I visited the university robotics group on Tuesday. They map indoor spaces and need a small mecanum-wheel rover to carry their 360-degree lidar. They want one a year, for their own experiments, and will repair it themselves with hand tools.

**What it has to do**
- Drive forwards and sideways on hard floors at 0.3 m/s, and climb 10-degree door ramps.
- Turn on the spot inside a 350 mm circle, and pass under shelves 200 mm off the floor.
- Weigh no more than 1.5 kg, ready to run.
- Give the lidar a free view all round.
- Show the map on a touchscreen to someone standing behind it.
- Map for an hour on a charge.
- Stop completely at one hand switch.

**What they already own, so these sizes are fixed**
- Lidar: 76 mm across, 41 mm high, 190 g, 5 V 0.5 A. It has four M3 holes, 4.5 mm deep, on a 41 mm square. Its USB adapter box is 68 x 32 x 17.5 mm.
- Raspberry Pi 5 with cooler: 85 x 56 mm, holes on 58 x 49 mm, 5 V 3 A.
- 5 inch touchscreen: 121 x 78 mm, M2.5 posts on 113 x 68 mm.
- Chargers for 7.4 V lithium-ion packs: 8.4 V, 1.5 A, 3.5 x 1.35 mm plug. The rover should run at 7.4 V and charge overnight with its battery in place.

**Handling**
- People will lean a hand on the lidar: 50 N downwards.
- They will press an upper corner of the screen with 10 N.
- If the rover is dropped, the battery must stay shut in at 50 g, whatever else breaks.

It runs in dry rooms, up to 35 °C. They have about 200 euros for everything they don't already own.

## Design

**What the floor asks of the wheels**

I start with the ramp, at the full 1.5 kg. Each of four 60 mm wheels must give 1.5 x 9.81 x sin 10° x 0.030 / 4 = 0.019 N m. A yellow TT gearmotor stalls at 0.12 N m and runs free at 150 rpm. I allow it a third of its stall, 0.04 N m, without a pause. At that torque it still turns at about 100 rpm, or 0.31 m/s, so it covers both ramp and speed.

The alternative is a metal gearmotor with an encoder. Those weigh about 100 g against 34 g, and four would take my 1.35 kg estimate to about 1.6 kg. They would also eat much of the 200 euros. I go without encoders: an inertial sensor gives heading and the lidar gives position.

Mecanum wheels come as a set of two hands, with couplers that fit the TT shaft. I buy the set. Each wheel has nine rollers at 45 degrees, and diagonal wheels share a hand, so the top rollers form an X from above.

With a 183 mm track and 150 mm wheelbase, the wheels cover 215 by 210 mm. Their corners sweep a circle of at most 2 x √(107.5² + 105²) = 301 mm.

**A body that stands on its gearboxes**

The motors lie lengthwise inside the side walls, cans toward the middle. This leaves the centre free for battery and wiring. The body is 150 mm wide, with 1.5 mm between wall and wheel.

I could build it from flat plates and spacers, but every motor, board and battery would then need its own mount. At one a year a mould is out of the question, while a printed shell includes most of the mounts for nothing. It is PETG, printed deck down, so walls and bosses rise without support. PLA would be stiff enough, but it softens near 60 °C and creeps under screws, and the computer can give off 15 W just above the deck.

The shell is 200 mm long and 35 mm high, open below except for the battery bay. It clears the floor by 12.5 mm. The crest of a 10-degree ramp rises about 75 x tan 5° = 6.6 mm between the wheels, so it passes.

The deck is 5 mm thick, enough for 4 mm brass inserts. Pads 1.3 mm high rest it on the gearboxes, so weight goes straight down into them. The wheels stand outside the pads, so four small printed brackets keep the gearboxes from tipping. Under the 50 N lean each takes about (50 + 13) / 4 x 22.5 / 23 = 15 N. Notches in the side walls are open at the bottom, so wired motors drop into the upturned shell with their shafts fitted.

**Seeing over a pile of boards**

On the deck, the lidar would look out about 78 mm above the floor, straight into the screen. It has to go on top. Of four pillars on its 41 mm hole square, the front two would land on the computer, so I bridge the boards with a printed arch that stands near the side walls. The lidar sits 129 mm above the floor and the rover is 170 mm high. The lower edge of the lidar's window is at 153 mm. The screen ends at 111 mm, and the lidar's own lead stays below 140 mm.

Computer and driver board side by side, plus the adapter, need 56 + 56 + 32 = 144 mm, but there are only 130 mm between the arch's legs. So the driver board stacks on the computer's header, 16 mm above it, and the adapter lies beside them. Between the plugs on top and the lidar's screw heads I keep 35 mm for fingers and wires.

The arch's sloping sides are at 45 degrees, so it prints roof down without support. The 50 N lean bends the 8 mm roof by about 25 N x 48 mm = 1,200 N mm, or some 2 MPa. The inserts in the feet set the 7.5 mm wall, not strength.

The screen leans back 45 degrees behind the arch. Laid flat there, it would overhang the tail by 11 mm; upright, it would face the knees of whoever stands behind. Two low wedges hold its lower corners, and a lip on each stands 1.5 mm proud of the glass against knocks. A 10 N press at an upper corner acts 54 mm above the wedge's rest, and the screw is 14 mm below that rest. The screw therefore takes 10 x 54 / 14 = 39 N, which is little for M2.5.

**An hour of current**

Computer and lidar take 3.5 A at 5.1 V, about 20 W through a 90% converter. Four motors at lasting torque take 0.47 A each at 6 V, or 11 W. That makes 4.2 A from 7.4 V; with small loads and losses I reckon 4.6 A. Two 2.6 Ah cells would last 34 minutes. Four, two in series and two in parallel, give 5.2 Ah and 68 minutes.

I buy them as a welded pack with its protection board. It lies flat under the rear deck, on two foam strips, behind a screwed cover. At 50 g its 196 g press on the cover with 96 N, or 24 N a screw. The 3 mm cover sees less than 15 MPa in bending, well below what PETG yields at.

The supply runs through a 7.5 A fuse and a toggle switch on the front deck. The charging jack in the left wall reaches the pack through the switch's off contacts, so the rover can't drive while it charges.

One driver board carries the four bridges, their controller and a 5 A converter. A bought motor board would need a separate converter and more wiring in the same space. Mine is a four-layer board to the computer's add-on outline. Its battery socket lies flat underneath and clears the cooler by 0.4 mm. The controller cuts a jammed wheel. Each motor is also to have a resettable fuse, but that is only sure to trip at 1.5 A, above the 1.2 A of a stall. If the controller hangs, a jammed motor would go on heating at 1.2 A x 6 V = 7 W. The board therefore needs a watchdog chip, which resets the controller when its program hasn't reported for half a second. In reset the controller lets go of its pins, and resistors then hold the bridges off. Fuses, chip and resistors aren't in the model yet, and must go in before release.

Motor leads drop through 8 mm deck slots, wide enough for their plugs, and into printed clips that take their weight off the solder tags. The lidar's lead leaves behind the arch's roof, runs down inside its right leg, then round the computer to the adapter.

**Putting it together**

Inserts and jack go in first, then the motors on their brackets, fuse, inertial board and switch. The computer and driver board follow on standoffs. The lidar is screwed to the loose arch, and the arch to the deck from below. The screen goes on with its wedges, then the wheels, and the battery last. Four screws open the battery bay; one screw frees a wheel.

**Against the brief**

- Turning circle: met, 301 mm against 350.
- Height: met, 170 mm against 200.
- Mass: 1.35 kg estimated against 1.5, with the large prints only part-filled; to be weighed.
- Speed and ramp: met on paper, 0.31 m/s against 0.3 at twice the ramp's torque. Sideways travel depends on roller friction and is to be tested.
- Lidar's view: met, as its window starts at 153 mm and all else stays below 140.
- Screen: it faces a person behind; reading and tapping are to be tried.
- One hour: 68 minutes calculated at full load. The drives stop at 6.6 V, which leaves some charge unused, so this is to be tested.
- One switch: not met yet. To stop surely on a level floor it needs the stronger toggle named below, whose fit is to be checked. The wheels have no brake, so whether the rover stands still on a ramp with its power cut is to be tested. The switch also cuts the computer without a shutdown, which can corrupt its memory card. The card must be set up read-only, and the group asked where maps are to be saved.
- Supply and charging: met. The rover runs at 7.4 V, and 5.2 Ah at 1.5 A takes about 3.5 hours plus the taper, with the pack in.
- Lean of 50 N: not met yet on an uneven floor, and to be tested. Shared evenly, each wheel carries 15.8 N, 21.3 mm from the weakest section of its acetal shaft. That gives about 33 MPa, roughly half of yield. On an uneven floor two diagonal wheels could carry nearly all of it, which doubles that to about 66 MPa, acetal's yield. The gearmotors must get steel shafts, or the wheels a bearing closer to them. The gearbox's plain bores and the lidar's own bearing need the same test.
- Screen press: the screws hold; how far the unsupported top edge gives is to be tested.
- Battery at 50 g: met on paper for a landing on the wheels; a fall on the side is to be tested. The wheel shafts would break in such a landing, as the brief allows.
- Room at 35 °C: the driver board sits over the cooler, so its temperature is to be tested.
- Owned parts: lidar, computer and screen fit their given holes; the adapter is taped to the deck.
- Repair with hand tools: met for modules and prints; some wires are soldered, so I still have to ask whether the group counts a soldering iron among its hand tools.
- 200 euros: not costed, so not shown; all bought parts and the driver board must be priced before ordering. Kit motors and wheels, and printed parts, serve it.

Other weak spots are mine too. The USB lead loops about 25 mm ahead of the front wheels and will touch a wall first; an angled plug must bring it back behind their front. Starting four motors together takes an estimated 7.4 A, which relies on the switch's two 6 A poles sharing the current and comes close to the 7.5 A fuse. The poles never open at quite the same instant, so the last one breaks it all and could weld shut just when someone needs the stop. Before release the toggle must become a changeover type whose every pole can break 10 A DC alone, since a 7.5 A fuse can carry a quarter more for minutes. Such a toggle is larger, so its room between the front wall and the fuse is still to be checked: they leave 21 mm, and the fuse and the leads may have to move. The model still has the weaker toggle. The bridges have no current limit of their own; each needs one that works without the controller.

design.py (build123d, millimetres) builds the pieces and their assembly, and ends with product, the parts list, where each made piece names the folder of its shop programs. Its other words: bodies: what moves as one, the first standing still; joins: how the copies of a body hold; joints: a tree, each at 0 in the pose drawn; stops: copies that meet at the end of a range; rolls: how it runs on the floor; cables: drawn only; order: each copy with the way it comes from, and how far; show: about six seconds of the product at work; along: threaded on before the wire is fixed; yearly: how many are made in a year; spec: the ratings, loads, sizes and flows of such a product; drives: what moves each axis. Part 1 of 3:

FILE: design.py
"""Mecanum-wheel lidar rover. The front, with the toggle switch, faces -y; left is -x."""
import functools
import math

from build123d import *


ON = (Align.CENTER, Align.CENTER, Align.MIN)
BELOW = (Align.CENTER, Align.CENTER, Align.MAX)
SIDES = (-1, 1)

# Fasteners
M3_CLEAR, M25_CLEAR = 3.4, 2.8  # ISO 273
INSERT_L, INSERT_WALL, INSERT_HOLE_DEPTH = 4, 0.5, 5.5  # brass heat-set inserts
TAP_D, TAP_PILOT, TAP_CLEAR, TAP_HEAD_ROOM = 2.2, 1.8, 2.6, 4.8  # ST2.2 screws for plastics

# Mecanum wheels, as sold in sets with their caps and TT couplers
WHEEL_D, WHEEL_W, TRACK, WHEELBASE = 60, 30, 183, 150
AXLE_Z = WHEEL_D / 2
ROLLERS, ROLLER_ANGLE = 9, 45
ROLLER_D, ROLLER_END_D, ROLLER_L = 12, 9.4, 24
ROLLER_CIRCLE = (WHEEL_D - ROLLER_D) / 2
CORE_D, CORE_BORE, CORE_L, CORE_CHAMFER = 6, 2.2, 24.6, 0.3
PIN_D, PIN_L, PIN_PLAY, PIN_END_PLAY = 2, 30.8, 0.1, 0.2
ROLLER_END_PLAY, ROLLER_GAP = 0.3, 0.8
DRUM_R, FLANGE_R, FLANGE_Z, RING_R, LOBE_BLEND = 17.2, 22, 8, 19, 1.5
LOBE_HEAD, LOBE_TAIL, LOBE_ROOT = (25.4, 23, 9.6, 4), (19, 50, 11.4, 2.6), (15, 29, 7.6, 4)  # radius, angle, height and size of each
OUTER_RECESS_D, OUTER_FLOOR, OUTER_RIM = 30, 6, 1
INNER_RECESS_D, INNER_FLOOR = 33, 10.5
HUB_SCREWS, HUB_SCREW_R, HUB_SCREW_L, HUB_SCREW_SEAT = 5, 13, 13, 7.7
SPIGOT_D, SPIGOT_H, PEG_D, PUSH_FIT = 18, 1.5, 3, 0.3
COUPLER_D, COUPLER_HEX, COUPLER_HEX_L, COUPLER_SOCKET = 9.5, 7, 8, 7.7
COUPLER_PLAY, RIB_R, RIB_GRIP, RIB_PITCH = 0.04, 0.3, 0.04, 2.6  # push fits; each crush rib presses in by RIB_GRIP
CAP_H, CAP_SEAT, CAP_WINDOWS, WHEEL_SCREW_L = 8, 3.5, 10, 30

# Chassis
CHASSIS_W, CHASSIS_H, FRONT_Y, REAR_Y = 150, 35, -95, 105
CLEARANCE = AXLE_Z - CHASSIS_H / 2
WALL, DECK_T, CORNER, DECK_CHAMFER = 3, 5, 9.5, 3
DECK_Z = CLEARANCE + CHASSIS_H
CEILING_Z = DECK_Z - DECK_T
RECESS_W, RECESS_H, RECESS_DEPTH, RECESS_Z = 123, 12, 1, 28.5
RECESS_SILL = 0.6  # the lower edge slopes
SLIT_W, SLIT_H, SLIT_X = 2, 7.5, 60
SLOT_W, SLOT_XS, FRONT_SLOT = 8, (-35.5, -16, 16, 35.5), (-77.5, -19)
REAR_SLOT = (0, 26)  # behind the middle two, for the wires
AXLE_NOTCH = 11
BOSS_H, BOARD_BOSS_D, FUSE_SEAT_H, GEARBOX_PAD = 3, 5.5, 1.5, (13, 10)
BOARD_SCREW_L = 8
CLIP_W, CLIP_T, CLIP_LIP, MOTOR_WIRE, POWER_WIRE = 8, 6, 1.3, 1.3, 2  # wire clips, 24 and 18 AWG
MOTOR_CLIP, BATTERY_CLIP = (44, 6, 36), (16, -9.5, 26)
CHARGE_WIRE, CHARGE_CLIP = 1.6, (-34, 0, 26)  # 22 AWG

# TT gearmotor: 70 x 22.4 x 18.6, shaft 5.4 with flats 3.7, bolts 17.5 apart
GEARBOX_X, GEARBOX_W, GEARBOX_T = 69, 22.4, 18.6
GEARBOX_NOSE, GEARBOX_TAIL, CRADLE_END, CAN_END, TERMINAL_END, TERMINAL_Y = 11, 26, 38, 53, 55, 6
SHAFT_D, SHAFT_FLATS, SHAFT_OUT, SHAFT_FLAT_L, SHAFT_HOLE = 5.4, 3.7, 9.2, 8, 8.5
STRAP_W, STRAP_T, STRAP_HOOK, SEAM = 8, 0.6, 30, 0.3
MOTOR_BOLT_X, MOTOR_BOLT_PITCH, MOTOR_BOLT_L = 20.5, 17.5, 25
BRACKET_T, BRACKET_WEB, BRACKET_POST, BRACKET_H = 9, 1.8, 11, 26
BRACKET_SPAN, BRACKET_EAR, BRACKET_SCREW_Y, NUT_CHANNEL = 29, 4, 10, 5.7
BRACKET_X, BRACKET_Y = GEARBOX_X - GEARBOX_T, WHEELBASE / 2 - MOTOR_BOLT_X
COUPLER_X = GEARBOX_X + SHAFT_OUT - COUPLER_SOCKET
COUPLER_L = TRACK / 2 - INNER_FLOOR - COUPLER_X

# Arch and lidar
ARCH_SPAN, ARCH_H, ARCH_WALL, ARCH_ROOF, ARCH_KNEE, ARCH_TOP_W = 145, 81.5, 7.5, 8, 36.5, 55
ARCH_FOOT_DEPTH, ARCH_TOP_DEPTH, ARCH_KNEE_R, ARCH_TOP_R = 76, 58, 8, 4
ARCH_SCREW_X, ARCH_SCREW_Y, DECK_SCREW_L = (ARCH_SPAN - ARCH_WALL) / 2, 14, 10
ARCH_FLARE, ARCH_FLARE_LAND = 9, 2  # below the roof's top: where the rear edge turns outward, and where it ends upright
ARCH_PEG_Y, ARCH_PEG_H, ARCH_SLOT_PLAY = 30, 2.5, 1.2
LIDAR_Z = DECK_Z + ARCH_H
LIDAR_D, LIDAR_BASE_H, LIDAR_GAP, LIDAR_H, LIDAR_HEAD_D = 76, 18.5, 1, 41.3, 73  # RPLIDAR A2
LIDAR_HOLES, LIDAR_SCREW_L, LIDAR_LEAD_Z, LIDAR_TURN, SPINDLE_D = 41, 12, 6, -6, 20
WINDOW_W, WINDOW_H, WINDOW_Z, WINDOW_RIM, WINDOW_FLOOR_R = 55.5, 12.5, 30.7, 1.8, 34
EYES, EYE_H = ((-17.5, 15), (15.5, 19)), 7.4  # laser and receiver: centre, width
LIDAR_SOLE, CROWN_RECESS, CATCH_SLOT, CATCH_TURN = 2, (31, 8, 0.6), (10, 0.8), 24
LEAD_D, LEAD_CLIP, LEAD_CLIP_EYE = 4, 10, 3.4  # the lidar's lead and its stick-on clips

# Computer stack; Raspberry Pi 85 x 56, holes 58 x 49, header 2 x 20 at 2.54
PCB_T, PI_L, PI_W, HAT_L, PCB_CORNER = 1.6, 85, 56, 65, 3
PI_HOLES, PI_HOLE_D, PITCH, PIN_SQUARE = (49, 58), 2.7, 2.54, 0.64
STACK_Y, LOWER_SPACER, UPPER_SPACER, SPACER_HEX = -15, 6, 16, 4.5
PI_Z = DECK_Z + LOWER_SPACER
HAT_Z = PI_Z + PCB_T + UPPER_SPACER
HEADER_X, HEADER_BASE = PI_HOLES[0] / 2, 2.5
PORT_Y, NETWORK_X, USB3_X, USB2_X = -55, -17.8, 1.1, 19
USB_W, USB_H, USB_DEPTH, USB_PORT_ZS = 12, 4.5, 9, (3.8, 12.3)  # USB type A
FAN_SOCKET = (25, -35.5)
COOLER, COOLER_H, COOLER_Z, COOLER_CUT = (42.5, 63.5), 13.7, 2.4, (-10.5, -10)  # Raspberry Pi Active Cooler; its plate is cut back at the ribbon sockets
COOLER_PINS, COOLER_PIN_D, COOLER_PIN_HEAD = ((-18.5, 29), (18.5, -29)), 3, 5
NETWORK_LAMP, NETWORK_LAMP_X, NETWORK_SILL = (2.8, 3, 1.3), 4.7, 2.9

# Driver board: x, y and turn of each socket, about the board's centre; JST XH at 2.5, PH at 2
XH_PITCH, XH_H, XH_FLOOR, XH_PLUG_H = 2.5, 7, 1.8, 7.5
XH_SIDE_H, XH_SIDE_MOUTH, XH_SIDE_AXIS, XH_SIDE_CHEEK = 6.1, 7.6, 3.7, 3.9  # side entry: height, and from the pins to the mouth, up to the plug and back along the cheeks
PH_PITCH, PH_H, PH_FLOOR, PH_DEPTH, PH_OFFSET, PH_WALL, PH_PIN = 2, 6, 1.7, 4.5, 0.55, 0.5, 0.5
XT30_SIDE_BACK, XT30_SIDE_MOUTH, XT30_PIN, XT30_TABS = 4.1, 13.1, 1.7, ((-5.5, -10), (5.5, -10))  # Amass XT30PW, from its pins
CONTACT_GRIP, PIN_TAIL = 0.04, 3.4  # how far a plug spreads the contacts, and a pin's length below its socket
MOTOR_SOCKETS, MOTOR_SOCKETS_AT = (6.8, 8.6), (-12.5, 1.3)
TWO_WAY = {wheel: (x, y, 90) for wheel, (x, y) in zip(("rear left", "front left", "rear right", "front right"), (
    (MOTOR_SOCKETS_AT[0] + i * MOTOR_SOCKETS[0] / 2, MOTOR_SOCKETS_AT[1] + j * MOTOR_SOCKETS[1] / 2) for j in SIDES for i in SIDES))}
REAR_ROW = HAT_L / 2 - XH_SIDE_MOUTH
IMU_SOCKET, LIDAR_SUPPLY = (0, REAR_ROW, 180), (14, REAR_ROW, 180)  # the lidar's has three ways with the middle one empty, so that no motor's plug fits
BATTERY_SOCKET = (-15, 21, 180)  # under the board, where it lies flat over the cooler
LIGHT_SOCKETS = ((-17.1, -19.3, 90), (-14.7, -11.4, 0))
USB_OUTLET, OUTLET_SHELL, OUTLET_MOUTH, OUTLET_LIP = (-23.2, -5, 90), (13.1, 5.7, 10), (12.5, 5.1), 0.7  # USB type A, upright
OUTLET_PINS, OUTLET_LEGS = ((-3.5, 1), (-1, 1), (1, 1), (3.5, 1)), ((-6.4, 0), (6.4, 0))
KEYS, KEY_BODY, KEY_BUTTON = ((-23.4, -23.5), (-23.4, -16)), (6, 3.5, 3.5), (3, 1.5, 4.3)
SERVO_HEADER, SERVO_PINS, ISP_HEADER, ISP_PINS = (-10, -27.5), (4, 3), (-7, -17), (2, 3)
BUZZER, BUZZER_D, BUZZER_PITCH = (15, -26.5), 9, 4
PIN_HOLE, XH_SIDE_HOLE, PH_HOLE, XT30_HOLE, OUTLET_LEG_HOLE = 1, 0.95, 0.75, 1.9, 1.8

# Display: 5 inch DSI panel
DISPLAY_W, DISPLAY_H, DISPLAY_LEAN, DISPLAY_Y, DISPLAY_Z = 121, 78, 45, 69.5, 79
DISPLAY_HOLES, DISPLAY_POST, DISPLAY_T = (113, 68), 4, 6
DISPLAY_STUDS, DISPLAY_STUD_AT, DISPLAY_STUD_H = (58, 49), (-8.5, 3.5), 7
STAND_X, STAND_T, STAND_FRONT, STAND_REST, STAND_WEB = 51, 10, 62, (10, 14), 2
STAND_SCREW_X, STAND_SCREW_YS, POST_ROOM, HEAD_ROOM = 46, (81.5, 89), 6.4, 5.6
GUARD_GAP, GUARD_RIM, GUARD_PROUD = 0.4, 2.6, 1.5

# Supply and sensors under the deck
CELL_D, CELLS, SLEEVE, PACK_L = 18.4, 4, 0.45, 69  # 18650 cells side by side, with their protection board in one sleeve
PACK_W, PACK_T = CELLS * CELL_D + 2 * SLEEVE, CELL_D + 2 * SLEEVE
FOAM, FOAM_GAP, FOAM_PITCH = (60, 10, 3), 2, 46  # two strips, squeezed by a third
BAY_W, BAY_L, BAY_WALL, BAY_POST, BAY_DEPTH = 76, 70, 1.6, (8, 9), PACK_T + FOAM_GAP
BAY_Y, BAY_Z = REAR_Y - WALL - BAY_L / 2, CEILING_Z - BAY_DEPTH
COVER_T, COVER_LIP, COVER_PITCH, LEAD_IN, PACK_LEAD_X, LEAD_NOTCH = 3, 1.2, 63, 0.3, -29, 8
XT30, XT30_L, XT30_NOSE, XT30_CUP, XT30_PITCH = (5.2, 10.2), 16, 5.5, 2.5, 5  # Amass XT30U, mated
NEST_W, NEST_L, NEST_DEPTH = XT30[0] + 2 * PUSH_FIT, XT30_L + 2 * PUSH_FIT, XT30[1] + PUSH_FIT
NEST_Y = BAY_Y - BAY_L / 2 - BAY_WALL - NEST_W / 2
JACK_Z, JACK_THREAD, JACK_L, JACK_LUG, JACK_LUG_PITCH = 26, 8, 10, 4, 4.5  # DC 3.5 x 1.35, which no other plug of the rover fits
IMU_Y, IMU_SIZE, IMU_HOLES = -4, (20.3, 26.7), (15.2, 21.6)
FUSE_Y, FUSE_SIZE, FUSE_TAB, FUSE_SCREW = -50, (11, 24, 14), 2, 17
SMALL_BOARD_Z, FUSE_Z = CEILING_Z - BOSS_H, CEILING_Z - FUSE_SEAT_H

# Toggle switch (MTS-202, bush M6 x 0.75) and lidar adapter
SWITCH_Y, SWITCH_BODY, SWITCH_SINK, SWITCH_BUSH, SWITCH_BUSH_L = -82, (12.7, 13, 10), 1, 6, 9
SWITCH_PIVOT, SWITCH_THROW, LEVER_D, LEVER_L, SWITCH_LUG, SWITCH_LUG_PITCH = 6.5, 12, 2.7, 14.5, 4, 4.7
SWITCH_Z, SWITCH_WASHER = CEILING_Z + SWITCH_SINK, 0.6
ADAPTER_SIZE, ADAPTER_AT = (32, 68, 17.5), (-48, 14)
LIDAR_SOCKET = (24, 8.5)  # five-way XH, on the adapter's inner side
JACK_AT, MICRO_USB_AT = (-10, 13.5), (0, 5.5)  # on the adapter's front face
BARREL_D, MICRO_USB = 5.5, (6.9, 1.8)  # DC plug 5.5 x 2.1, USB micro B
BARREL_L, BLOCK_L, BLOCK_TURN, USB_PLUG_L, MICRO_PLUG_L = 38, 10, -45, 42, 28
BLOCK_W, BLOCK_PITCH, FERRULE_Y, FERRULE_D, FERRULE_L, FERRULE_PIN = 11, 5, -1, 3.4, 5, 1.5
CLAMP_D, CLAMP_L, CLAMP_WELL = 2, 4, 2.3  # the terminals' M2 screws


def polar(radius, degrees):
    return radius * math.cos(math.radians(degrees)), radius * math.sin(math.radians(degrees))


def corners(size, x=0, y=0):
    """The four corners of a rectangle about x, y."""
    return [(x + i * size[0] / 2, y + j * size[1] / 2) for j in SIDES for i in SIDES]


def across_corners(flats):
    return flats / math.cos(math.radians(30))


def roller_plane(hand):
    """The first roller's middle: x points away from the axle, z along the roller."""
    along, up = polar(1, ROLLER_ANGLE)
    return Plane((ROLLER_CIRCLE, 0, 0), x_dir=(1, 0, 0), z_dir=(0, hand * along, up))


# The display's circuit board: y runs up the slope, z out through the glass.
DISPLAY_PLANE = Plane((0, DISPLAY_Y, DISPLAY_Z), x_dir=(-1, 0, 0), z_dir=(0, *polar(1, DISPLAY_LEAN)))
# The floor of the adapter's socket for the lidar: z points out of it.
LIDAR_SOCKET_PLANE = Plane((ADAPTER_SIZE[0] / 2 - XH_H + XH_FLOOR, *LIDAR_SOCKET), x_dir=(0, 1, 0), z_dir=(1, 0, 0))
# Where a plug seats in a side-entry socket: z points out of it.
XH_SIDE_SEAT = Plane((0, XH_H - XH_FLOOR - XH_SIDE_MOUTH, XH_SIDE_AXIS), x_dir=(1, 0, 0), z_dir=(0, -1, 0))
# The middle of the mated XT30 pair on the driver board: x points into the socket, z to the plus pole.
XT30_SIDE_SEAT = Plane((0, XT30_L / 2 - XT30_NOSE - XT30_SIDE_MOUTH, XT30[0] / 2), x_dir=(0, 1, 0), z_dir=(1, 0, 0))
BRACKET_SCREWS = [(i * (BRACKET_X - BRACKET_T / 2), j * BRACKET_Y + k * BRACKET_SCREW_Y) for j in SIDES for i in SIDES for k in SIDES]
BAY_POST_SPAN = BAY_W + 2 * BAY_WALL + BAY_POST[0]
COVER_SCREWS = corners((BAY_POST_SPAN, COVER_PITCH), 0, BAY_Y)
STACK_POSTS = corners(PI_HOLES, 0, STACK_Y)
SHORT_POST = STACK_POSTS[1]  # at the front right the header alone carries the driver board
TALL_POSTS = [post for post in STACK_POSTS if post != SHORT_POST]
ARCH_SCREWS = corners((2 * ARCH_SCREW_X, 2 * ARCH_SCREW_Y))
ARCH_PEGS = [(i * ARCH_SCREW_X, -ARCH_PEG_Y) for i in SIDES]
STAND_SCREWS = [(i * STAND_SCREW_X, y) for i in SIDES for y in STAND_SCREW_YS]
DISPLAY_SCREWS = [(x, y, -DISPLAY_POST - STAND_WEB) for x, y in corners(DISPLAY_HOLES)[:2]]
SMALL_BOARD_SCREWS = corners(IMU_HOLES, 0, IMU_Y)
FUSE_SCREW_AT = (0, FUSE_Y - FUSE_SCREW)


# ---------------------------------------------------------------- printed pieces

def bay_outline():
    """The battery bay with its four posts, and in front the nest for the pack's plug."""
    with BuildSketch() as outline:
        with Locations((0, BAY_Y)):
            Rectangle(BAY_W + 2 * BAY_WALL, BAY_L + 2 * BAY_WALL)
        with Locations((0, NEST_Y)):
            Rectangle(NEST_L + 2 * BAY_WALL, NEST_W + 2 * BAY_WALL)
        with Locations(corners((BAY_POST_SPAN, BAY_L + 2 * BAY_WALL - BAY_POST[1]), 0, BAY_Y)):
            Rectangle(*BAY_POST)
        fillet(outline.vertices(), 1)
    return outline.sketch


def make_chassis():
    """A shell that is open below, but for the battery bay. z = 0 is the deck's top."""
    under = Plane.XY.offset(-DECK_T)
    with BuildPart() as chassis:
        with BuildSketch() as plan:
            with Locations((0, (FRONT_Y + REAR_Y) / 2)):
                Rectangle(CHASSIS_W, REAR_Y - FRONT_Y)
            chamfer(plan.vertices(), CORNER)
        extrude(amount=-CHASSIS_H)
        chamfer(chassis.edges().group_by(Axis.Z)[-1], DECK_CHAMFER)
        with BuildSketch(under):
            add(plan.sketch)
            offset(amount=-WALL, kind=Kind.INTERSECTION)
        extrude(amount=-CHASSIS_H, mode=Mode.SUBTRACT)

        # Front recess, with a slit at each end
        with BuildSketch(Plane.YZ):
            with Locations((FRONT_Y, RECESS_Z - DECK_Z - RECESS_H / 2)):
                Polygon((0, -RECESS_SILL), (RECESS_DEPTH, RECESS_SILL), (RECESS_DEPTH, RECESS_H), (0, RECESS_H), align=None)
        extrude(amount=RECESS_W / 2, both=True, mode=Mode.SUBTRACT)
        with BuildSketch(Plane.XZ.offset(-FRONT_Y)):
            with Locations([(i * SLIT_X, RECESS_Z - DECK_Z + 0.5) for i in SIDES]):
                Rectangle(SLIT_W, SLIT_H)
        extrude(amount=-WALL - 1, mode=Mode.SUBTRACT)

        # Notches through which the motor shafts drop in
        with BuildSketch(Plane.YZ):
            with Locations([(j * WHEELBASE / 2, -CHASSIS_H) for j in SIDES]):
                SlotCenterToCenter(CHASSIS_H, AXLE_NOTCH, rotation=90)
        extrude(amount=CHASSIS_W, both=True, mode=Mode.SUBTRACT)

        # Seats for the motor brackets, bosses for the inertial board, a seat for the fuse holder
        with BuildSketch(under):
            with Locations(BRACKET_SCREWS):
                Rectangle(BRACKET_T, 2 * BRACKET_SCREW_Y - BRACKET_POST - PUSH_FIT)
            with Locations(SMALL_BOARD_SCREWS):
                Circle(BOARD_BOSS_D / 2)
        extrude(amount=-BOSS_H)
        with Locations((0, FUSE_Y - FUSE_SCREW / 2, -DECK_T)):
            Box(FUSE_SIZE[0], FUSE_SCREW + FUSE_SIZE[0], FUSE_SEAT_H, align=BELOW)

        # Battery bay; the nest keeps the plug mated, and notches let the leads out
        rim = Plane.XY.offset(BAY_Z - DECK_Z)
        with BuildSketch(rim):
            add(bay_outline())
            with Locations((0, BAY_Y)):
                Rectangle(BAY_W, BAY_L, mode=Mode.SUBTRACT)
        extrude(amount=BAY_DEPTH)
        with BuildSketch(rim):
            with Locations((0, NEST_Y)):
                Rectangle(NEST_L, NEST_W)
                Rectangle(2 * NEST_L, POWER_WIRE + 1)
            with Locations((PACK_LEAD_X, BAY_Y - BAY_L / 2)):
                Rectangle(LEAD_NOTCH, 3 * BAY_WALL)
        extrude(amount=NEST_DEPTH, mode=Mode.SUBTRACT)
        for y, width, length in ((BAY_Y, BAY_W, BAY_L), (NEST_Y, NEST_L, NEST_W)):
            with BuildSketch(rim):
                with Locations((0, y)):
                    Rectangle(width + 2 * LEAD_IN, length + 2 * LEAD_IN)
            extrude(amount=LEAD_IN, taper=45, mode=Mode.SUBTRACT)

        # The charging jack is in the left wall, between the wheels
        with Locations(Plane.YZ.offset(-CHASSIS_W / 2 + WALL)), Locations((0, JACK_Z - DECK_Z)):
            Hole((JACK_THREAD + PUSH_FIT) / 2, WALL)

        # The deck stands on the gearboxes, so that the brackets only hold them in place
        with Locations([(x, y, -DECK_T) for x, y in corners((2 * GEARBOX_X - GEARBOX_PAD[0], WHEELBASE))]):
            Box(*GEARBOX_PAD, CEILING_Z - AXLE_Z - GEARBOX_W / 2, align=BELOW)

        # Clips keep each pair of wires off the floor and its weight off the solder tags
        clips = [(x, y, MOTOR_CLIP[2], 90, MOTOR_WIRE) for x, y in corners((2 * MOTOR_CLIP[0], 2 * MOTOR_CLIP[1]))]
        for x, y, z, turn, wire in [*clips, (*BATTERY_CLIP, 0, POWER_WIRE), (*CHARGE_CLIP, 90, CHARGE_WIRE)]:
            eye = wire + 0.2
            with BuildSketch(Plane((x, y, z - DECK_Z), x_dir=(*polar(1, turn), 0), z_dir=(*polar(1, turn - 90), 0))):
                with Locations((0, CEILING_Z - z)):
                    Rectangle(CLIP_W, CEILING_Z - z + eye + CLIP_LIP, align=(Align.CENTER, Align.MAX))
                Circle(eye, mode=Mode.SUBTRACT)
                Rectangle(0.85 * wire, CLIP_W, align=(Align.CENTER, Align.MAX), mode=Mode.SUBTRACT)
            extrude(amount=CLIP_T / 2, both=True)

        with BuildSketch():
            for (start, end), xs in ((FRONT_SLOT, SLOT_XS), (REAR_SLOT, SLOT_XS[1:3])):
                with Locations([(x, (start + end) / 2) for x in xs]):
                    SlotOverall(end - start, SLOT_W, rotation=90)
        extrude(amount=-DECK_T, mode=Mode.SUBTRACT)

        # The switch body sits in a pocket that keeps it from turning
        with Locations((0, SWITCH_Y, -DECK_T)):
            Box(SWITCH_BODY[0] + 2 * PUSH_FIT, SWITCH_BODY[1] + 2 * PUSH_FIT, SWITCH_SINK, align=ON, mode=Mode.SUBTRACT)
        with Locations((0, SWITCH_Y)):
            Hole(SWITCH_BUSH / 2 + 0.2, DECK_T)

        # Holes for inserts and screws
        with Locations(STACK_POSTS):
            Hole(2.5 / 2 + INSERT_WALL, DECK_T)
        with Locations(STAND_SCREWS):
            Hole(M3_CLEAR / 2, DECK_T)
        # The arch's left foot is located in round holes; slots under the right one take up the scatter of its span
        for places, d, depth in ((ARCH_SCREWS, M3_CLEAR, DECK_T), (ARCH_PEGS, PEG_D + PUSH_FIT, ARCH_PEG_H + 0.5)):
            with BuildSketch():
                with Locations([(x, y) for x, y in places if x < 0]):
                    Circle(d / 2)
                with Locations([(x, y) for x, y in places if x > 0]):
                    SlotCenterToCenter(ARCH_SLOT_PLAY, d)
            extrude(amount=-depth, mode=Mode.SUBTRACT)
        for places, rise in ((BRACKET_SCREWS, BOSS_H), ([FUSE_SCREW_AT], FUSE_SEAT_H), (COVER_SCREWS, BAY_DEPTH)):
            with Locations([(x, y, -DECK_T - rise) for x, y in places]):
                Cylinder(3 / 2 + INSERT_WALL, INSERT_HOLE_DEPTH, align=ON, mode=Mode.SUBTRACT)
        with Locations([(x, y, -DECK_T - BOSS_H) for x, y in SMALL_BOARD_SCREWS]):
            Cylinder(TAP_PILOT / 2, BOARD_SCREW_L - 1, align=ON, mode=Mode.SUBTRACT)
    return chassis.part


def make_battery_cover():
    """Shuts the pack and its plug in; z = 0 is the bay's rim"""
    with BuildPart() as cover:
        with BuildSketch():
            add(bay_outline())
            with Locations((0, REAR_Y - WALL - PUSH_FIT)):
                Rectangle(CHASSIS_W, WALL, align=(Align.CENTER, Align.MIN), mode=Mode.SUBTRACT)
        extrude(amount=-COVER_T)
        chamfer(cover.edges().group_by(Axis.Z)[0], LEAD_IN)
        # A lip locates it in the bay
        with BuildSketch():
            with Locations((0, BAY_Y)):
                RectangleRounded(BAY_W - 2 * PUSH_FIT, BAY_L - 4 * PUSH_FIT, 3)
                RectangleRounded(BAY_W - 4 * BAY_WALL, BAY_L - 4 * BAY_WALL, 1, mode=Mode.SUBTRACT)
        extrude(amount=COVER_LIP)
        chamfer(cover.edges().group_by(Axis.Z)[-1], LEAD_IN)
        with Locations(COVER_SCREWS):
            Hole(M3_CLEAR / 2)
    return cover.part


def make_arch():
    """The bridge that carries the lidar. z = 0 is the deck."""
    mitre = ARCH_WALL * math.tan(math.radians(22.5))
    with BuildPart() as arch:
        with BuildSketch(Plane.XZ) as profile:
            outer = [(ARCH_SPAN / 2, 0), (ARCH_SPAN / 2, ARCH_KNEE), (ARCH_TOP_W / 2, ARCH_H)]
            inner = [(ARCH_TOP_W / 2 - mitre + ARCH_ROOF - ARCH_WALL, ARCH_H - ARCH_ROOF), (ARCH_SPAN / 2 - ARCH_WALL, ARCH_KNEE - mitre), (ARCH_SPAN / 2 - ARCH_WALL, 0)]
            Polygon(*outer, *[(-x, z) for x, z in outer[::-1]], *[(-x, z) for x, z in inner[::-1]], *inner, align=None)
            fillet(profile.vertices().filter_by_position(Axis.Y, ARCH_KNEE - 0.1, ARCH_KNEE + 0.1), ARCH_KNEE_R)
            fillet(profile.vertices().group_by(Axis.Y)[-1], ARCH_TOP_R)
        extrude(amount=ARCH_FOOT_DEPTH, both=True)
        with BuildSketch(Plane.YZ):
            # At the rear the roof flares out to the lidar's rim
            waist = ARCH_TOP_DEPTH / 2 + (ARCH_FOOT_DEPTH - ARCH_TOP_DEPTH) / 2 * ARCH_FLARE / ARCH_H
            Polygon((-ARCH_FOOT_DEPTH / 2, 0), (ARCH_FOOT_DEPTH / 2, 0), (waist, ARCH_H - ARCH_FLARE), (LIDAR_D / 2, ARCH_H - ARCH_FLARE_LAND),
                    (LIDAR_D / 2, ARCH_H), (-ARCH_TOP_DEPTH / 2, ARCH_H), align=None)
        extrude(amount=ARCH_SPAN, both=True, mode=Mode.INTERSECT)
        with Locations([(x, y, ARCH_H) for x, y in corners((LIDAR_HOLES, LIDAR_HOLES))]):
            Hole(M3_CLEAR / 2, ARCH_ROOF)
        # Inserts and locating pegs in the feet
        with Locations(ARCH_SCREWS):
            Cylinder(3 / 2 + INSERT_WALL, INSERT_HOLE_DEPTH + 1, align=ON, mode=Mode.SUBTRACT)
        with Locations(ARCH_PEGS):
            Cylinder(PEG_D / 2, ARCH_PEG_H, align=BELOW)
        chamfer(arch.edges().group_by(Axis.Z)[0], 0.5)
    return arch.part


def make_motor_bracket():
    """Hangs from the deck (z = 0); the gearbox is bolted to the face x = 0"""
    with BuildPart() as bracket:
        with BuildSketch(Plane.YZ) as profile:
            with Locations((0, -BRACKET_H / 2 - 0.2)):
                Rectangle(BRACKET_POST, BRACKET_H)
            chamfer(profile.vertices(), 0.8)
            with Locations((0, -BOSS_H - BRACKET_EAR / 2)):
                Rectangle(BRACKET_SPAN, BRACKET_EAR)
        extrude(amount=-BRACKET_T)
        # The channel keeps both nuts from turning
        with BuildSketch(Plane.YZ.offset(-BRACKET_WEB)):
            Rectangle(NUT_CHANNEL, 3 * BRACKET_H)
        extrude(amount=-BRACKET_T, mode=Mode.SUBTRACT)
        with Locations(Plane.YZ):
            with Locations([(0, AXLE_Z - CEILING_Z + j * MOTOR_BOLT_PITCH / 2) for j in SIDES]):
                Hole(M3_CLEAR / 2)
        with Locations([(-BRACKET_T / 2, j * BRACKET_SCREW_Y) for j in SIDES]):
            Hole(M3_CLEAR / 2)
    return bracket.part


def make_display_stand_right():
    """A low wedge under the display's lower corner. z = 0 is the deck."""
    def on_slope(up, out):
        point = DISPLAY_PLANE.from_local_coords((0, up, out))
        return point.Y, point.Z - DECK_Z

    screw = -DISPLAY_HOLES[1] / 2
    toe, top, lip = on_slope(screw - 4.5, -DISPLAY_POST), on_slope(screw + STAND_REST[1], 0), on_slope(screw - 0.5, 0)
    edge, face = -DISPLAY_H / 2 - GUARD_GAP, DISPLAY_T + GUARD_PROUD
    bumper, heel = on_slope(edge - GUARD_RIM, face), REAR_Y - DECK_CHAMFER
    seat = Pos(0, 0, -DECK_Z) * DISPLAY_PLANE.location * Pos(*DISPLAY_SCREWS[0])
    with BuildPart() as stand:
        with BuildSketch(Plane.YZ.offset(STAND_X)):
            Polygon((STAND_FRONT, 0), (toe[0], 0), toe, on_slope(screw + STAND_REST[0], -DISPLAY_POST), on_slope(screw + STAND_REST[0], 0), top, (STAND_FRONT, top[1]), align=None)
        extrude(amount=STAND_T)
        # Beside the post the wedge rises to the display's board, and holds the inserts
        with BuildSketch(Plane.YZ.offset(STAND_X)):
            Polygon((STAND_FRONT, 0), (lip[0], 0), lip, top, (STAND_FRONT, top[1]), align=None)
        extrude(amount=-STAND_T)
        # The guard stands proud of the glass, and takes a knock from behind
        with BuildSketch(Plane.YZ.offset(STAND_X)):
            Polygon((lip[0], 0), (heel, 0), (bumper[0], bumper[0] - heel), bumper, on_slope(edge, face), on_slope(edge, 0), lip, align=None)
        extrude(amount=STAND_T, both=True)
        with Locations([(STAND_SCREW_X, y) for y in STAND_SCREW_YS]):
            Cylinder(3 / 2 + INSERT_WALL, INSERT_HOLE_DEPTH + 0.5, align=ON, mode=Mode.SUBTRACT)
        # The display's screw goes in from the underside
        with Locations(seat):
            Cylinder(M25_CLEAR / 2, STAND_WEB, align=ON, mode=Mode.SUBTRACT)
            Cylinder(HEAD_ROOM / 2, 10, align=BELOW, mode=Mode.SUBTRACT)
        with Locations(seat * Pos(0, 0, STAND_WEB)):
            Cylinder(POST_ROOM / 2, DISPLAY_POST + 1, align=ON, mode=Mode.SUBTRACT)
    return stand.part


def make_display_stand_left():
    return mirror(make_display_stand_right(), Plane.YZ)


# ---------------------------------------------------------------- wheels

@functools.cache
def hub_blank(face):
    """Drum and lobed flange of a right-hand hub half, from the wheel's middle (z = 0) to that face."""
    seat = CORE_L / 2 + ROLLER_END_PLAY
    with BuildPart() as roller_room:
        for along, d in ((0, ROLLER_D + 0.4), (seat, ROLLER_END_D)):
            with BuildSketch(roller_plane(1).offset(along)):
                with Locations((0, ROLLER_D / 2)):
                    SlotCenterToCenter(ROLLER_D, d + 2 * ROLLER_GAP, rotation=90)
        loft()
        # The pin's pocket opens toward the other half, so the halves close straight along the axle
        with BuildSketch(Plane.YZ.offset(ROLLER_CIRCLE)):
            rim = [roller_plane(1).from_local_coords((0, j * (PIN_D / 2 + PIN_PLAY), along)) for j, along in ((1, PIN_L / 2 + PIN_END_PLAY), (-1, PIN_L / 2 + PIN_END_PLAY), (-1, seat - 2))]
            Polygon(*[(p.Y, p.Z) for p in rim], (rim[2].Y, 0), (rim[0].Y, 0), align=None)
        extrude(amount=PIN_D / 2 + PIN_PLAY, both=True)
    head, tail, root = (Vector(*polar(r, angle), z) for r, angle, z, _ in (LOBE_HEAD, LOBE_TAIL, LOBE_ROOT))
    with BuildPart() as lobe:
        # A drop with its head at the roller's end
        drop = Plane(head, x_dir=tail - head, z_dir=(tail - head).cross(head))
        big, small, length = LOBE_HEAD[3], LOBE_TAIL[3], (tail - head).length
        flank = math.degrees(math.acos((big - small) / length))
        with BuildSketch(drop):
            with BuildLine():
                round_end = CenterArc((0, 0), big, flank, 180 - flank)
                thin_end = CenterArc((length, 0), small, 0, flank)
                Line(thin_end @ 1, round_end @ 0)
                Line(round_end @ 1, thin_end @ 0)
            make_face()
        revolve(axis=Axis(head, tail - head))
    with BuildPart() as web:
        with Locations(Plane(head, z_dir=root - head)):
            Cone(big - 0.6, LOBE_ROOT[3], (root - head).length, align=ON)
    with BuildPart() as hub:
        with BuildSketch(Plane.XZ) as ring:
            Polygon((0, 0), (DRUM_R, 0), (DRUM_R, FLANGE_Z - 3), (FLANGE_R, FLANGE_Z + 1), (FLANGE_R, WHEEL_W / 2 - 3), (RING_R, face), (0, face), align=None)
            fillet(ring.vertices().filter_by_position(Axis.X, RING_R - 0.1, FLANGE_R + 0.1), 2.5)
        revolve(axis=Axis.Z)
        with PolarLocations(0, ROLLERS):
            add(lobe.part)
        fillet(hub.edges().filter_by(GeomType.BSPLINE), LOBE_BLEND)
        with PolarLocations(0, ROLLERS):
            add(web.part)
            add(roller_room.part, mode=Mode.SUBTRACT)
    return hub.part


@functools.cache
def make_outer_hub_right_hand():
    with BuildPart() as hub:
        add(hub_blank(WHEEL_W / 2 + OUTER_RIM))
        with Locations((0, 0, WHEEL_W / 2 + OUTER_RIM)):
            CounterBoreHole(TAP_CLEAR / 2, OUTER_RECESS_D / 2, WHEEL_W / 2 + OUTER_RIM - OUTER_FLOOR)
        chamfer(hub.faces().filter_by(Plane.XY).sort_by(Axis.Z)[-1].inner_wires()[0].edges(), 0.6)
        # Seats for the inner half's spigot and peg, holes for its screws
        with BuildSketch():
            Circle((SPIGOT_D + PUSH_FIT) / 2)
            with Locations((-HUB_SCREW_R, 0)):
                Circle((PEG_D + PUSH_FIT) / 2)
        extrude(amount=SPIGOT_H + PUSH_FIT, mode=Mode.SUBTRACT)
        with PolarLocations(HUB_SCREW_R, HUB_SCREWS):
            Cylinder(TAP_D / 2, OUTER_FLOOR, align=ON, mode=Mode.SUBTRACT)
    return hub.part


@functools.cache
def make_inner_hub_right_hand():
    with BuildPart() as hub:
        add(hub_blank(WHEEL_W / 2))
        # Spigot, clocking peg, screw holes and the coupler's hexagon
        with BuildSketch():
            Circle(SPIGOT_D / 2)
            with Locations((-HUB_SCREW_R, 0)):
                Circle(PEG_D / 2)
        extrude(amount=-SPIGOT_H)
        chamfer(hub.edges().group_by(Axis.Z)[0], 0.4)
        with Locations((0, 0, WHEEL_W / 2)):
            CounterBoreHole(TAP_CLEAR / 2, INNER_RECESS_D / 2, WHEEL_W / 2 - INNER_FLOOR)
        with Locations((0, 0, INNER_FLOOR)), PolarLocations(HUB_SCREW_R, HUB_SCREWS):
            CounterBoreHole(TAP_CLEAR / 2, TAP_HEAD_ROOM / 2, INNER_FLOOR - HUB_SCREW_SEAT, INNER_FLOOR)
        with BuildSketch(Plane.XY.offset(INNER_FLOOR)):
            RegularPolygon(across_corners(COUPLER_HEX + COUPLER_PLAY) / 2, 6)
        extrude(amount=-COUPLER_HEX_L - 0.5, mode=Mode.SUBTRACT)
    return hub.part


def make_outer_hub_left_hand():
    return mirror(make_outer_hub_right_hand(), Plane.XZ)


def make_inner_hub_left_hand():
    return mirror(make_inner_hub_right_hand(), Plane.XZ)


def make_hub_cap():
    with BuildPart() as cap:
        Cylinder(OUTER_RECESS_D / 2 - PUSH_FIT, CAP_H, align=ON)
        chamfer(cap.edges(), 0.5)
        # Every second window between the spokes goes through
        for first, depth in ((0, CAP_H), (360 / CAP_WINDOWS, CAP_H / 2)):
            with BuildSketch(Plane.XY.offset(CAP_H)) as windows:
                with PolarLocations(0, CAP_WINDOWS // 2, first):
                    Polygon((5.5, -1), (12, -3), (12, 3), (5.5, 1), align=None)
                fillet(windows.vertices(), 0.7)
            extrude(amount=-depth, mode=Mode.SUBTRACT)
        with Locations((0, 0, CAP_H)):
            CounterBoreHole(TAP_CLEAR / 2, TAP_HEAD_ROOM / 2, CAP_H - CAP_SEAT)
    return cap.part


def make_coupler():
    """Pushes onto the TT shaft's flats and into the hub's hexagon. Crush ribs take up all play"""
    with BuildPart() as coupler:
        Cylinder(COUPLER_D / 2, COUPLER_L, align=ON)
        chamfer(coupler.edges().group_by(Axis.Z)[0], 0.4)
        with BuildSketch(Plane.XY.offset(COUPLER_L)):
            RegularPolygon(across_corners(COUPLER_HEX) / 2, 6)
        extrude(amount=COUPLER_HEX_L)
        chamfer(coupler.edges().group_by(Axis.Z)[-1], 0.5)
        with BuildSketch():
            Circle((SHAFT_D + COUPLER_PLAY) / 2)
            Rectangle(2 * SHAFT_D, SHAFT_FLATS + COUPLER_PLAY, mode=Mode.INTERSECT)
        extrude(amount=COUPLER_SOCKET, mode=Mode.SUBTRACT)
        chamfer(coupler.faces().sort_by(Axis.Z)[0].inner_wires()[0].edges(), 0.4)
        Hole(TAP_CLEAR / 2)
        with Locations([(x, y, COUPLER_SOCKET) for x, y in corners((RIB_PITCH, SHAFT_FLATS + 2 * (RIB_R - RIB_GRIP)))]):
            Cylinder(RIB_R, COUPLER_SOCKET - 1, align=BELOW)
        with Locations((0, 0, COUPLER_L)), PolarLocations((COUPLER_HEX + COUPLER_PLAY) / 2 + RIB_GRIP - RIB_R, 6, 30):
            Cylinder(RIB_R, COUPLER_HEX_L - 1, align=ON)
    return coupler.part


def make_roller_tyre():
    """A barrel whose outline, seen along the axle, lies on the wheel's circle."""
    bore = CORE_D / 2
    with BuildPart() as tyre:
        with BuildSketch(Plane.XZ):
            with BuildLine():
                tread = ThreePointArc((ROLLER_END_D / 2, -ROLLER_L / 2), (ROLLER_D / 2, 0), (ROLLER_END_D / 2, ROLLER_L / 2))
                Polyline(tread @ 1, (bore, ROLLER_L / 2), (bore, -ROLLER_L / 2), tread @ 0)
            make_face()
        revolve(axis=Axis.Z)
    return tyre.part


def make_roller_core():
    """The roller's plain bearing. Its ends take the thrust, and the tyre is moulded over it"""
    with BuildPart() as core:
        Cylinder(CORE_D / 2, CORE_L)
        chamfer(core.edges().filter_by(GeomType.CIRCLE), CORE_CHAMFER)
        Hole(CORE_BORE / 2)
    return core.part


def make_roller_pin():
    with BuildPart() as pin:
        Cylinder(PIN_D / 2, PIN_L)
    return pin.part


# ---------------------------------------------------------------- driver board and its sockets

def header_pins():
    return [(HEADER_X + i * PITCH / 2, (9.5 - row) * PITCH) for row in range(20) for i in SIDES]


def socket_place(x, y, turn):
    return Pos(x, y) * Rot(0, 0, turn)


def socket_pins(place, ways, pitch):
    return [(socket_place(*place) * Pos((k - (ways - 1) / 2) * pitch, 0)).position for k in range(ways)]


def outlet_holes(places):
    return [(socket_place(*USB_OUTLET) * Pos(x, y)).position for x, y in places]


def strip_pins(at, pins):
    return [Pos(*at) * pin for pin in GridLocations(PITCH, PITCH, *pins)]


def make_driver_board():
    """The bare board, to the Raspberry Pi HAT outline."""
    with BuildPart() as board:
        with BuildSketch():
            RectangleRounded(PI_W, HAT_L, PCB_CORNER)
            for d, places in (
                    (PI_HOLE_D, corners(PI_HOLES)),
                    (PIN_HOLE, header_pins() + strip_pins(SERVO_HEADER, SERVO_PINS) + strip_pins(ISP_HEADER, ISP_PINS)),
                    (PIN_HOLE, [p for place in TWO_WAY.values() for p in socket_pins(place, 2, XH_PITCH)]),
                    (PIN_HOLE, socket_pins((*BUZZER, 0), 2, BUZZER_PITCH) + outlet_holes(OUTLET_PINS)),
                    (XH_SIDE_HOLE, socket_pins(LIDAR_SUPPLY, 3, XH_PITCH) + socket_pins(IMU_SOCKET, 4, XH_PITCH)),
                    (PH_HOLE, [p for place in LIGHT_SOCKETS for p in socket_pins(place, 3, PH_PITCH)]),
                    (XT30_HOLE, socket_pins(BATTERY_SOCKET, 2, XT30_PITCH)),
                    (PIN_HOLE, [(socket_place(*BATTERY_SOCKET) * Pos(*tab)).position for tab in XT30_TABS]),
                    (OUTLET_LEG_HOLE, outlet_holes(OUTLET_LEGS))):
                with Locations(places):
                    Circle(d / 2, mode=Mode.SUBTRACT)
        extrude(amount=PCB_T)
    return board.part


def make_header_socket():
    """Tall 2 x 20 socket under the driver board (z = 0)."""
    height = UPPER_SPACER - HEADER_BASE
    with BuildPart() as socket:
        Box(2 * PITCH, 20 * PITCH, height, align=BELOW)
        with GridLocations(PITCH, PITCH, 2, 20):
            Box(PIN_SQUARE, PIN_SQUARE, PCB_T + 1.2, align=ON)
        with Locations((0, 0, -height)), GridLocations(PITCH, PITCH, 2, 20):
            Box(PIN_SQUARE, PIN_SQUARE, 7, align=ON, mode=Mode.SUBTRACT)
    return socket.part


def xh_key(ways, play):
    """The outline of an XH plug, with the two ribs that polarise it."""
    with BuildSketch() as outline:
        with Locations((0, -0.5)):
            Rectangle(ways * XH_PITCH + 0.7 + play, 4.1 + play)
        with Locations([(i * (ways - 1) * XH_PITCH / 2, 1.9) for i in SIDES]):
            Rectangle(1 + play, 0.9 + play)
    return outline.sketch


def make_xh_socket(ways):
    with BuildPart() as socket:
        with Locations((0, -0.525)):
            Box(ways * XH_PITCH + 2.4, 5.75, XH_H, align=ON)
        extrude(Pos(0, 0, XH_FLOOR) * xh_key(ways, 0.1), XH_H, mode=Mode.SUBTRACT)
        with Locations((0, 0, -PIN_TAIL)), GridLocations(XH_PITCH, 0, ways, 1):
            Box(PIN_SQUARE, PIN_SQUARE, XH_H + 2.5, align=ON)
    return socket.part


def make_xh_side_socket(ways):
    """Lies on the board, with its mouth toward -y and its pins bent down behind it."""
    width = ways * XH_PITCH + 2.4
    with BuildPart() as socket:
        with Locations((0, -XH_SIDE_MOUTH)):
            Box(width, XH_H, XH_SIDE_H, align=(Align.CENTER, Align.MIN, Align.MIN))
        extrude(XH_SIDE_SEAT * xh_key(ways, 0.1), XH_H, mode=Mode.SUBTRACT)
        for i in SIDES:
            with BuildSketch(Plane.YZ.offset(i * width / 2)):
                Polygon((-1, 0), (XH_SIDE_CHEEK, 0), (XH_SIDE_CHEEK, 2), (-1, XH_SIDE_H), align=None)
            extrude(amount=-i)
        with GridLocations(XH_PITCH, 0, ways, 1):
            with Locations((0, 0, -PIN_TAIL)):
                Box(PIN_SQUARE, PIN_SQUARE, PIN_TAIL + XH_SIDE_AXIS, align=ON)
            with Locations((0, PIN_SQUARE / 2, XH_SIDE_AXIS)):
                Box(PIN_SQUARE, XH_H, PIN_SQUARE, align=(Align.CENTER, Align.MAX, Align.CENTER))
    return socket.part


def make_ph_socket(ways):
    width = ways * PH_PITCH + 1.9
    with BuildPart() as socket:
        with Locations((0, -PH_OFFSET)):
            Box(width, PH_DEPTH, PH_H, align=ON)
        with Locations((0, -PH_OFFSET, PH_FLOOR)):
            Box(width - 2 * PH_WALL, PH_DEPTH - 2 * PH_WALL, PH_H, align=ON, mode=Mode.SUBTRACT)
            # The window that polarises the plug
            Box((ways - 1) * PH_PITCH - 1, PH_DEPTH, PH_H, align=(Align.CENTER, Align.MIN, Align.MIN), mode=Mode.SUBTRACT)
        with Locations((0, 0, -PIN_TAIL)), GridLocations(PH_PITCH, 0, ways, 1):
            Box(PH_PIN, PH_PIN, PIN_TAIL + PH_H - 0.7, align=ON)
    return socket.part


def make_usb_outlet():
    """USB type A in a steel shell, mouth up."""
    width, depth, height = OUTLET_SHELL
    with BuildPart() as outlet:
        with BuildSketch():
            RectangleRounded(width, depth, 0.6)
        extrude(amount=height - OUTLET_LIP)
        # The rim flares, and leads the plug in
        with BuildSketch(Plane.XY.offset(height - OUTLET_LIP)):
            RectangleRounded(width, depth, 0.6)
        extrude(amount=OUTLET_LIP, taper=-35)
        with BuildSketch(Plane.XY.offset(height)):
            Rectangle(*OUTLET_MOUTH)
            with Locations((0, 0.9)):
                Rectangle(11, 1.8, mode=Mode.SUBTRACT)
        extrude(amount=-USB_DEPTH, mode=Mode.SUBTRACT)
        with Locations(OUTLET_PINS):
            Box(PIN_SQUARE, 0.3, PIN_TAIL, align=BELOW)
        with Locations(OUTLET_LEGS):
            Box(0.3, OUTLET_LEG_HOLE - 0.3, PIN_TAIL, align=BELOW)
    return outlet.part


def make_key():
    """A tactile switch; its button, which gives 0.25 mm, is drawn with the body"""
    with BuildPart() as key:
        Box(*KEY_BODY, align=ON)
        Box(*KEY_BUTTON, align=ON)
        fillet(key.edges().filter_by(Axis.Z), 0.3)
        Box(KEY_BODY[0] + 1, 1, 0.3, align=ON)
    return key.part


def make_xh_plug(ways):
    with BuildPart() as plug:
        extrude(xh_key(ways, 0), XH_PLUG_H)
        with Locations((0, -0.5, XH_PLUG_H)):
            Box(ways * XH_PITCH + 2.3, 4.1, 0.8, align=BELOW)
        with GridLocations(XH_PITCH, 0, ways, 1):
            Box(PIN_SQUARE - CONTACT_GRIP, PIN_SQUARE, 5, align=ON, mode=Mode.SUBTRACT)
    return plug.part

def make_battery_socket():
    """Lies on the board, with its mouth toward -y, its pins bent down behind it and a solder tab at each side"""
    height, width = XT30
    with BuildPart() as socket:
        with Locations((0, -XT30_SIDE_MOUTH)):
            Box(width, XT30_SIDE_MOUTH - XT30_SIDE_BACK, height, align=(Align.CENTER, Align.MIN, Align.MIN))
        add(XT30_SIDE_SEAT * xt30_nose(0), mode=Mode.SUBTRACT)
        with GridLocations(XT30_PITCH, 0, 2, 1):
            with Locations((0, 0, -PIN_TAIL)):
                Cylinder(XT30_PIN / 2, PIN_TAIL + height / 2, align=ON)
            with Locations((0, XT30_PIN / 2, height / 2)):
                Box(XT30_PIN, XT30_SIDE_BACK + XT30_PIN / 2, XT30_PIN, align=(Align.CENTER, Align.MAX, Align.CENTER))
        with Locations(XT30_TABS):
            Box(1, 2, 1, align=ON)
            Box(PIN_SQUARE, PIN_SQUARE, PIN_TAIL, align=BELOW)
    return socket.part


def make_battery_plug():
    """Like the pack's, with shrouded contacts on the live side"""
    return make_pack_plug()


def make_pin_strip(pins):
    with BuildPart() as header:
        Box(pins[0] * PITCH, pins[1] * PITCH, HEADER_BASE, align=ON)
        with GridLocations(PITCH, PITCH, *pins):
            Box(PIN_SQUARE - CONTACT_GRIP, PIN_SQUARE, HEADER_BASE, align=ON, mode=Mode.SUBTRACT)
    return header.part


def make_strip_pin():
    with BuildPart() as pin:
        with Locations((0, 0, -3)):
            Box(PIN_SQUARE, PIN_SQUARE, 11.5, align=ON)
        chamfer(pin.edges().group_by(Axis.Z)[-1], 0.15)
    return pin.part


def make_buzzer():
    with BuildPart() as buzzer:
        Cylinder(BUZZER_D / 2, 5.5, align=ON)
        fillet(buzzer.edges().group_by(Axis.Z)[-1], 0.4)
        with Locations((0, 0, 5.5)):
            Hole(0.9, 1.5)
        with GridLocations(BUZZER_PITCH, 0, 2, 1):
            Cylinder(0.3, 3, align=BELOW)
    return buzzer.part


# ---------------------------------------------------------------- computer

def make_computer_board():
    """z = 0 is the underside, x = y = 0 the middle of the four holes."""
    with BuildPart() as board:
        with BuildSketch():
            with Locations((0, (HAT_L - PI_L) / 2)):
                RectangleRounded(PI_W, PI_L, PCB_CORNER)
            with Locations(corners(PI_HOLES)):
                Circle(PI_HOLE_D / 2, mode=Mode.SUBTRACT)
            with Locations(COOLER_PINS):
                Circle(COOLER_PIN_D / 2, mode=Mode.SUBTRACT)
        extrude(amount=PCB_T)
        # Processor, memory, I/O chip, power and video sockets, two ribbon sockets
        for x, y, size in ((-4, 0, (17, 17, 2.4)), (12, 0, (10, 15, 1)), (7, -26, (12, 12, 1)), (-25, 21.3, (7.5, 9, 3.2)), (-25, 6.7, (7.5, 6.5, 3)),
                           (-25, -6.7, (7.5, 6.5, 3)), (-19.5, -16, (15.5, 3, 4)), (-19.5, -22, (15.5, 3, 4))):
            with Locations((x, y, PCB_T)):
                Box(*size, align=ON)
        with Locations((0, HAT_L / 2 - 5.5)):
            Box(12, 14, 1.4, align=BELOW)  # memory card
    return board.part


def make_network_socket():
    """RJ45; the mouth is at y = 0."""
    with BuildPart() as socket:
        Box(16, 21.3, 13.5, align=(Align.CENTER, Align.MIN, Align.MIN))
        with BuildSketch(Plane.XZ):
            with Locations((0, NETWORK_SILL)):
                Rectangle(12.4, 8.6, align=(Align.CENTER, Align.MIN))
            with Locations((0, 2)):
                Rectangle(4.2, 2.6)
        extrude(amount=-14, mode=Mode.SUBTRACT)
        # The shield's two spring fingers
        with Locations([(i * 6.2, 0, 7.5) for i in SIDES]):
            Box(1, 4, 2, align=(Align.CENTER, Align.MIN, Align.CENTER))
    return socket.part


def make_network_lamp():
    with BuildPart() as lamp:
        Box(*NETWORK_LAMP, align=(Align.CENTER, Align.MIN, Align.MIN))
    return lamp.part


def make_usb_socket():
    """Two type A ports, one over the other; the mouths are at y = 0."""
    with BuildPart() as socket:
        Box(13.2, 17.5, 15.6, align=(Align.CENTER, Align.MIN, Align.MIN))
        with Locations((0, 0, 1.5)):
            Box(14.5, 0.4, 13, align=(Align.CENTER, Align.MIN, Align.MIN))
        with BuildSketch(Plane.XZ):
            with Locations([(0, z) for z in USB_PORT_ZS]):
                Rectangle(USB_W, USB_H)
            with Locations([(0, z + 0.9) for z in USB_PORT_ZS]):
                Rectangle(11, 1.8, mode=Mode.SUBTRACT)
        extrude(amount=-USB_DEPTH, mode=Mode.SUBTRACT)
        # Spring tongues lanced in the shell's top, and windows in its sides
        with BuildSketch(Plane.XY.offset(15.6)):
            with Locations([(i * 3.2, 5) for i in SIDES]):
                Trapezoid(3.6, 7, 83, rotation=180)
            with Locations([(i * 3.2, 5.5) for i in SIDES]):
                Trapezoid(2.4, 7, 83, rotation=180, mode=Mode.SUBTRACT)
        extrude(amount=-0.3, mode=Mode.SUBTRACT)
        with Locations([(i * 6.6, y, z) for i in SIDES for y in (4.5, 12) for z in USB_PORT_ZS]):
            Box(0.5, 3.5, 1.6, mode=Mode.SUBTRACT)
    return socket.part


def make_pin_header():
    with BuildPart() as header:
        Box(2 * PITCH, 20 * PITCH, HEADER_BASE, align=ON)
        with GridLocations(PITCH, PITCH, 2, 20):
            Box(PIN_SQUARE, PIN_SQUARE, 8.5, align=ON)
    return header.part


def make_fan_socket():
    with BuildPart() as socket:
        Box(5, 3, 4.3, align=ON)
        with Locations((0, 0, 4.3)):
            Box(5.6, 2.2, 1.2, align=ON)
    return socket.part


def make_cooler():
    """Finned plate and blower, on the processor (z = 0), with two push pins through the board"""
    with BuildPart() as cooler:
        with BuildSketch():
            Rectangle(*COOLER)
            with Locations(COOLER_CUT):
                Rectangle(*COOLER, align=(Align.MAX, Align.MAX), mode=Mode.SUBTRACT)
        extrude(amount=1.5)
        with Locations([(x, y, 8) for x, y in COOLER_PINS]):
            Cylinder(COOLER_PIN_HEAD / 2, 8, align=BELOW)
            Cylinder(COOLER_PIN_D / 2, COOLER_H, align=BELOW)
        with Locations((5, 15.5)), GridLocations(2.5, 0, 13, 1):
            Box(1, 23, 8, align=ON)
        with Locations((5, -12)):
            Box(30, 30, 8, align=ON)
        with Locations((5, -12, 8)):
            Cylinder(11, 5, align=BELOW, mode=Mode.SUBTRACT)
            Cylinder(5, 5, align=BELOW)
            with PolarLocations(7.5, 11):
                Box(5.5, 0.6, 5, rotation=(0, 0, 25), align=BELOW)
    return cooler.part


def make_standoff(height, stud):
    """M2.5, male and female; z = 0 is the shoulder over the stud."""
    with BuildPart() as standoff:
        with BuildSketch():
            RegularPolygon(across_corners(SPACER_HEX) / 2, 6, rotation=30)
        extrude(amount=height)
        Cylinder(1.25, stud, align=BELOW)
        with Locations((0, 0, height)):
            Hole(1.25, min(height - 0.8, 7))
    return standoff.part


def make_usb_plug():
    """Type A; y = 0 is the port's mouth, and the lead leaves toward -y."""
    with BuildPart() as plug:
        with BuildSketch(Plane.XZ.offset(-USB_DEPTH)):
            Rectangle(USB_W + CONTACT_GRIP, USB_H)
        extrude(amount=USB_DEPTH + 2)
        with Locations((0, 0, 0.9)):
            Box(11.4, USB_DEPTH, 2, align=(Align.CENTER, Align.MIN, Align.CENTER), mode=Mode.SUBTRACT)
        for y, width, height in ((2, 16, 8), (20, 16, 8), (25, 12.5, 8), (USB_PLUG_L - 9, 11, 7.5)):
            with BuildSketch(Plane.XZ.offset(y)):
                RectangleRounded(width, height, 1.5)
        loft(ruled=True)
        # A sunk panel in each broad face, and a finger grip in each side
        with Locations([(0, -12, j * 4) for j in SIDES]):
            Box(11, 15, 0.6, mode=Mode.SUBTRACT)
        with Locations([(i * 8, -12) for i in SIDES]):
            Box(1.6, 7, 8, mode=Mode.SUBTRACT)
        with Locations(Plane.XZ.offset(USB_PLUG_L - 9)):
            Cone(2.8, 2.3, 9, align=ON)
            for k in range(4):
                with Locations((0, 0, 0.8 + 2.2 * k)):
                    Cylinder(3.5 - 0.2 * k, 1.3, align=ON)
    return plug.part


# ---------------------------------------------------------------- lidar

def make_lidar_base():
    with BuildPart() as base:
        Cylinder(LIDAR_D / 2, LIDAR_BASE_H, align=ON)
        fillet(base.edges().group_by(Axis.Z)[0], 1.5)
        chamfer(base.edges().group_by(Axis.Z)[-1], 0.5)
        # The seam of the sole plate
        with BuildSketch(Plane.XY.offset(LIDAR_SOLE)):
            Circle(LIDAR_D / 2)
            Circle(LIDAR_D / 2 - SEAM, mode=Mode.SUBTRACT)
        extrude(amount=SEAM, mode=Mode.SUBTRACT)
        with Locations((0, 0, LIDAR_BASE_H)):
            Hole(SPINDLE_D / 2, 8)
        with Locations(corners((LIDAR_HOLES, LIDAR_HOLES))):
            Cylinder(1.5, 4.5, align=ON, mode=Mode.SUBTRACT)
        with Locations((0, LIDAR_D / 2, LIDAR_LEAD_Z)):
            Cylinder(3, 6, rotation=(90, 0, 0))  # strain relief
    return base.part


@functools.cache
def lidar_dome():
    foot = LIDAR_BASE_H + LIDAR_GAP
    with BuildPart() as dome:
        with BuildSketch(Plane.XZ) as profile:
            with BuildLine():
                Polyline((0, LIDAR_H), (0, foot), (LIDAR_HEAD_D / 2, foot), (LIDAR_HEAD_D / 2 - 1.3, LIDAR_H - 1.8))
                TangentArc((0, LIDAR_H), (LIDAR_HEAD_D / 2 - 1.3, LIDAR_H - 1.8), tangent=(1, 0))
            make_face()
            fillet(profile.vertices().sort_by(Axis.X)[-2], 8)
        revolve(axis=Axis.Z)
    return dome.part


@functools.cache
def lidar_window():
    """What the window takes out of the dome."""
    with BuildPart() as window:
        with BuildSketch(Plane.XZ):
            with Locations((0, WINDOW_Z)):
                SlotOverall(WINDOW_W, WINDOW_H)
        extrude(amount=LIDAR_D)
        Cone(WINDOW_FLOOR_R + 7.5, WINDOW_FLOOR_R - 3.5, LIDAR_H, align=ON, mode=Mode.SUBTRACT)
    return window.part
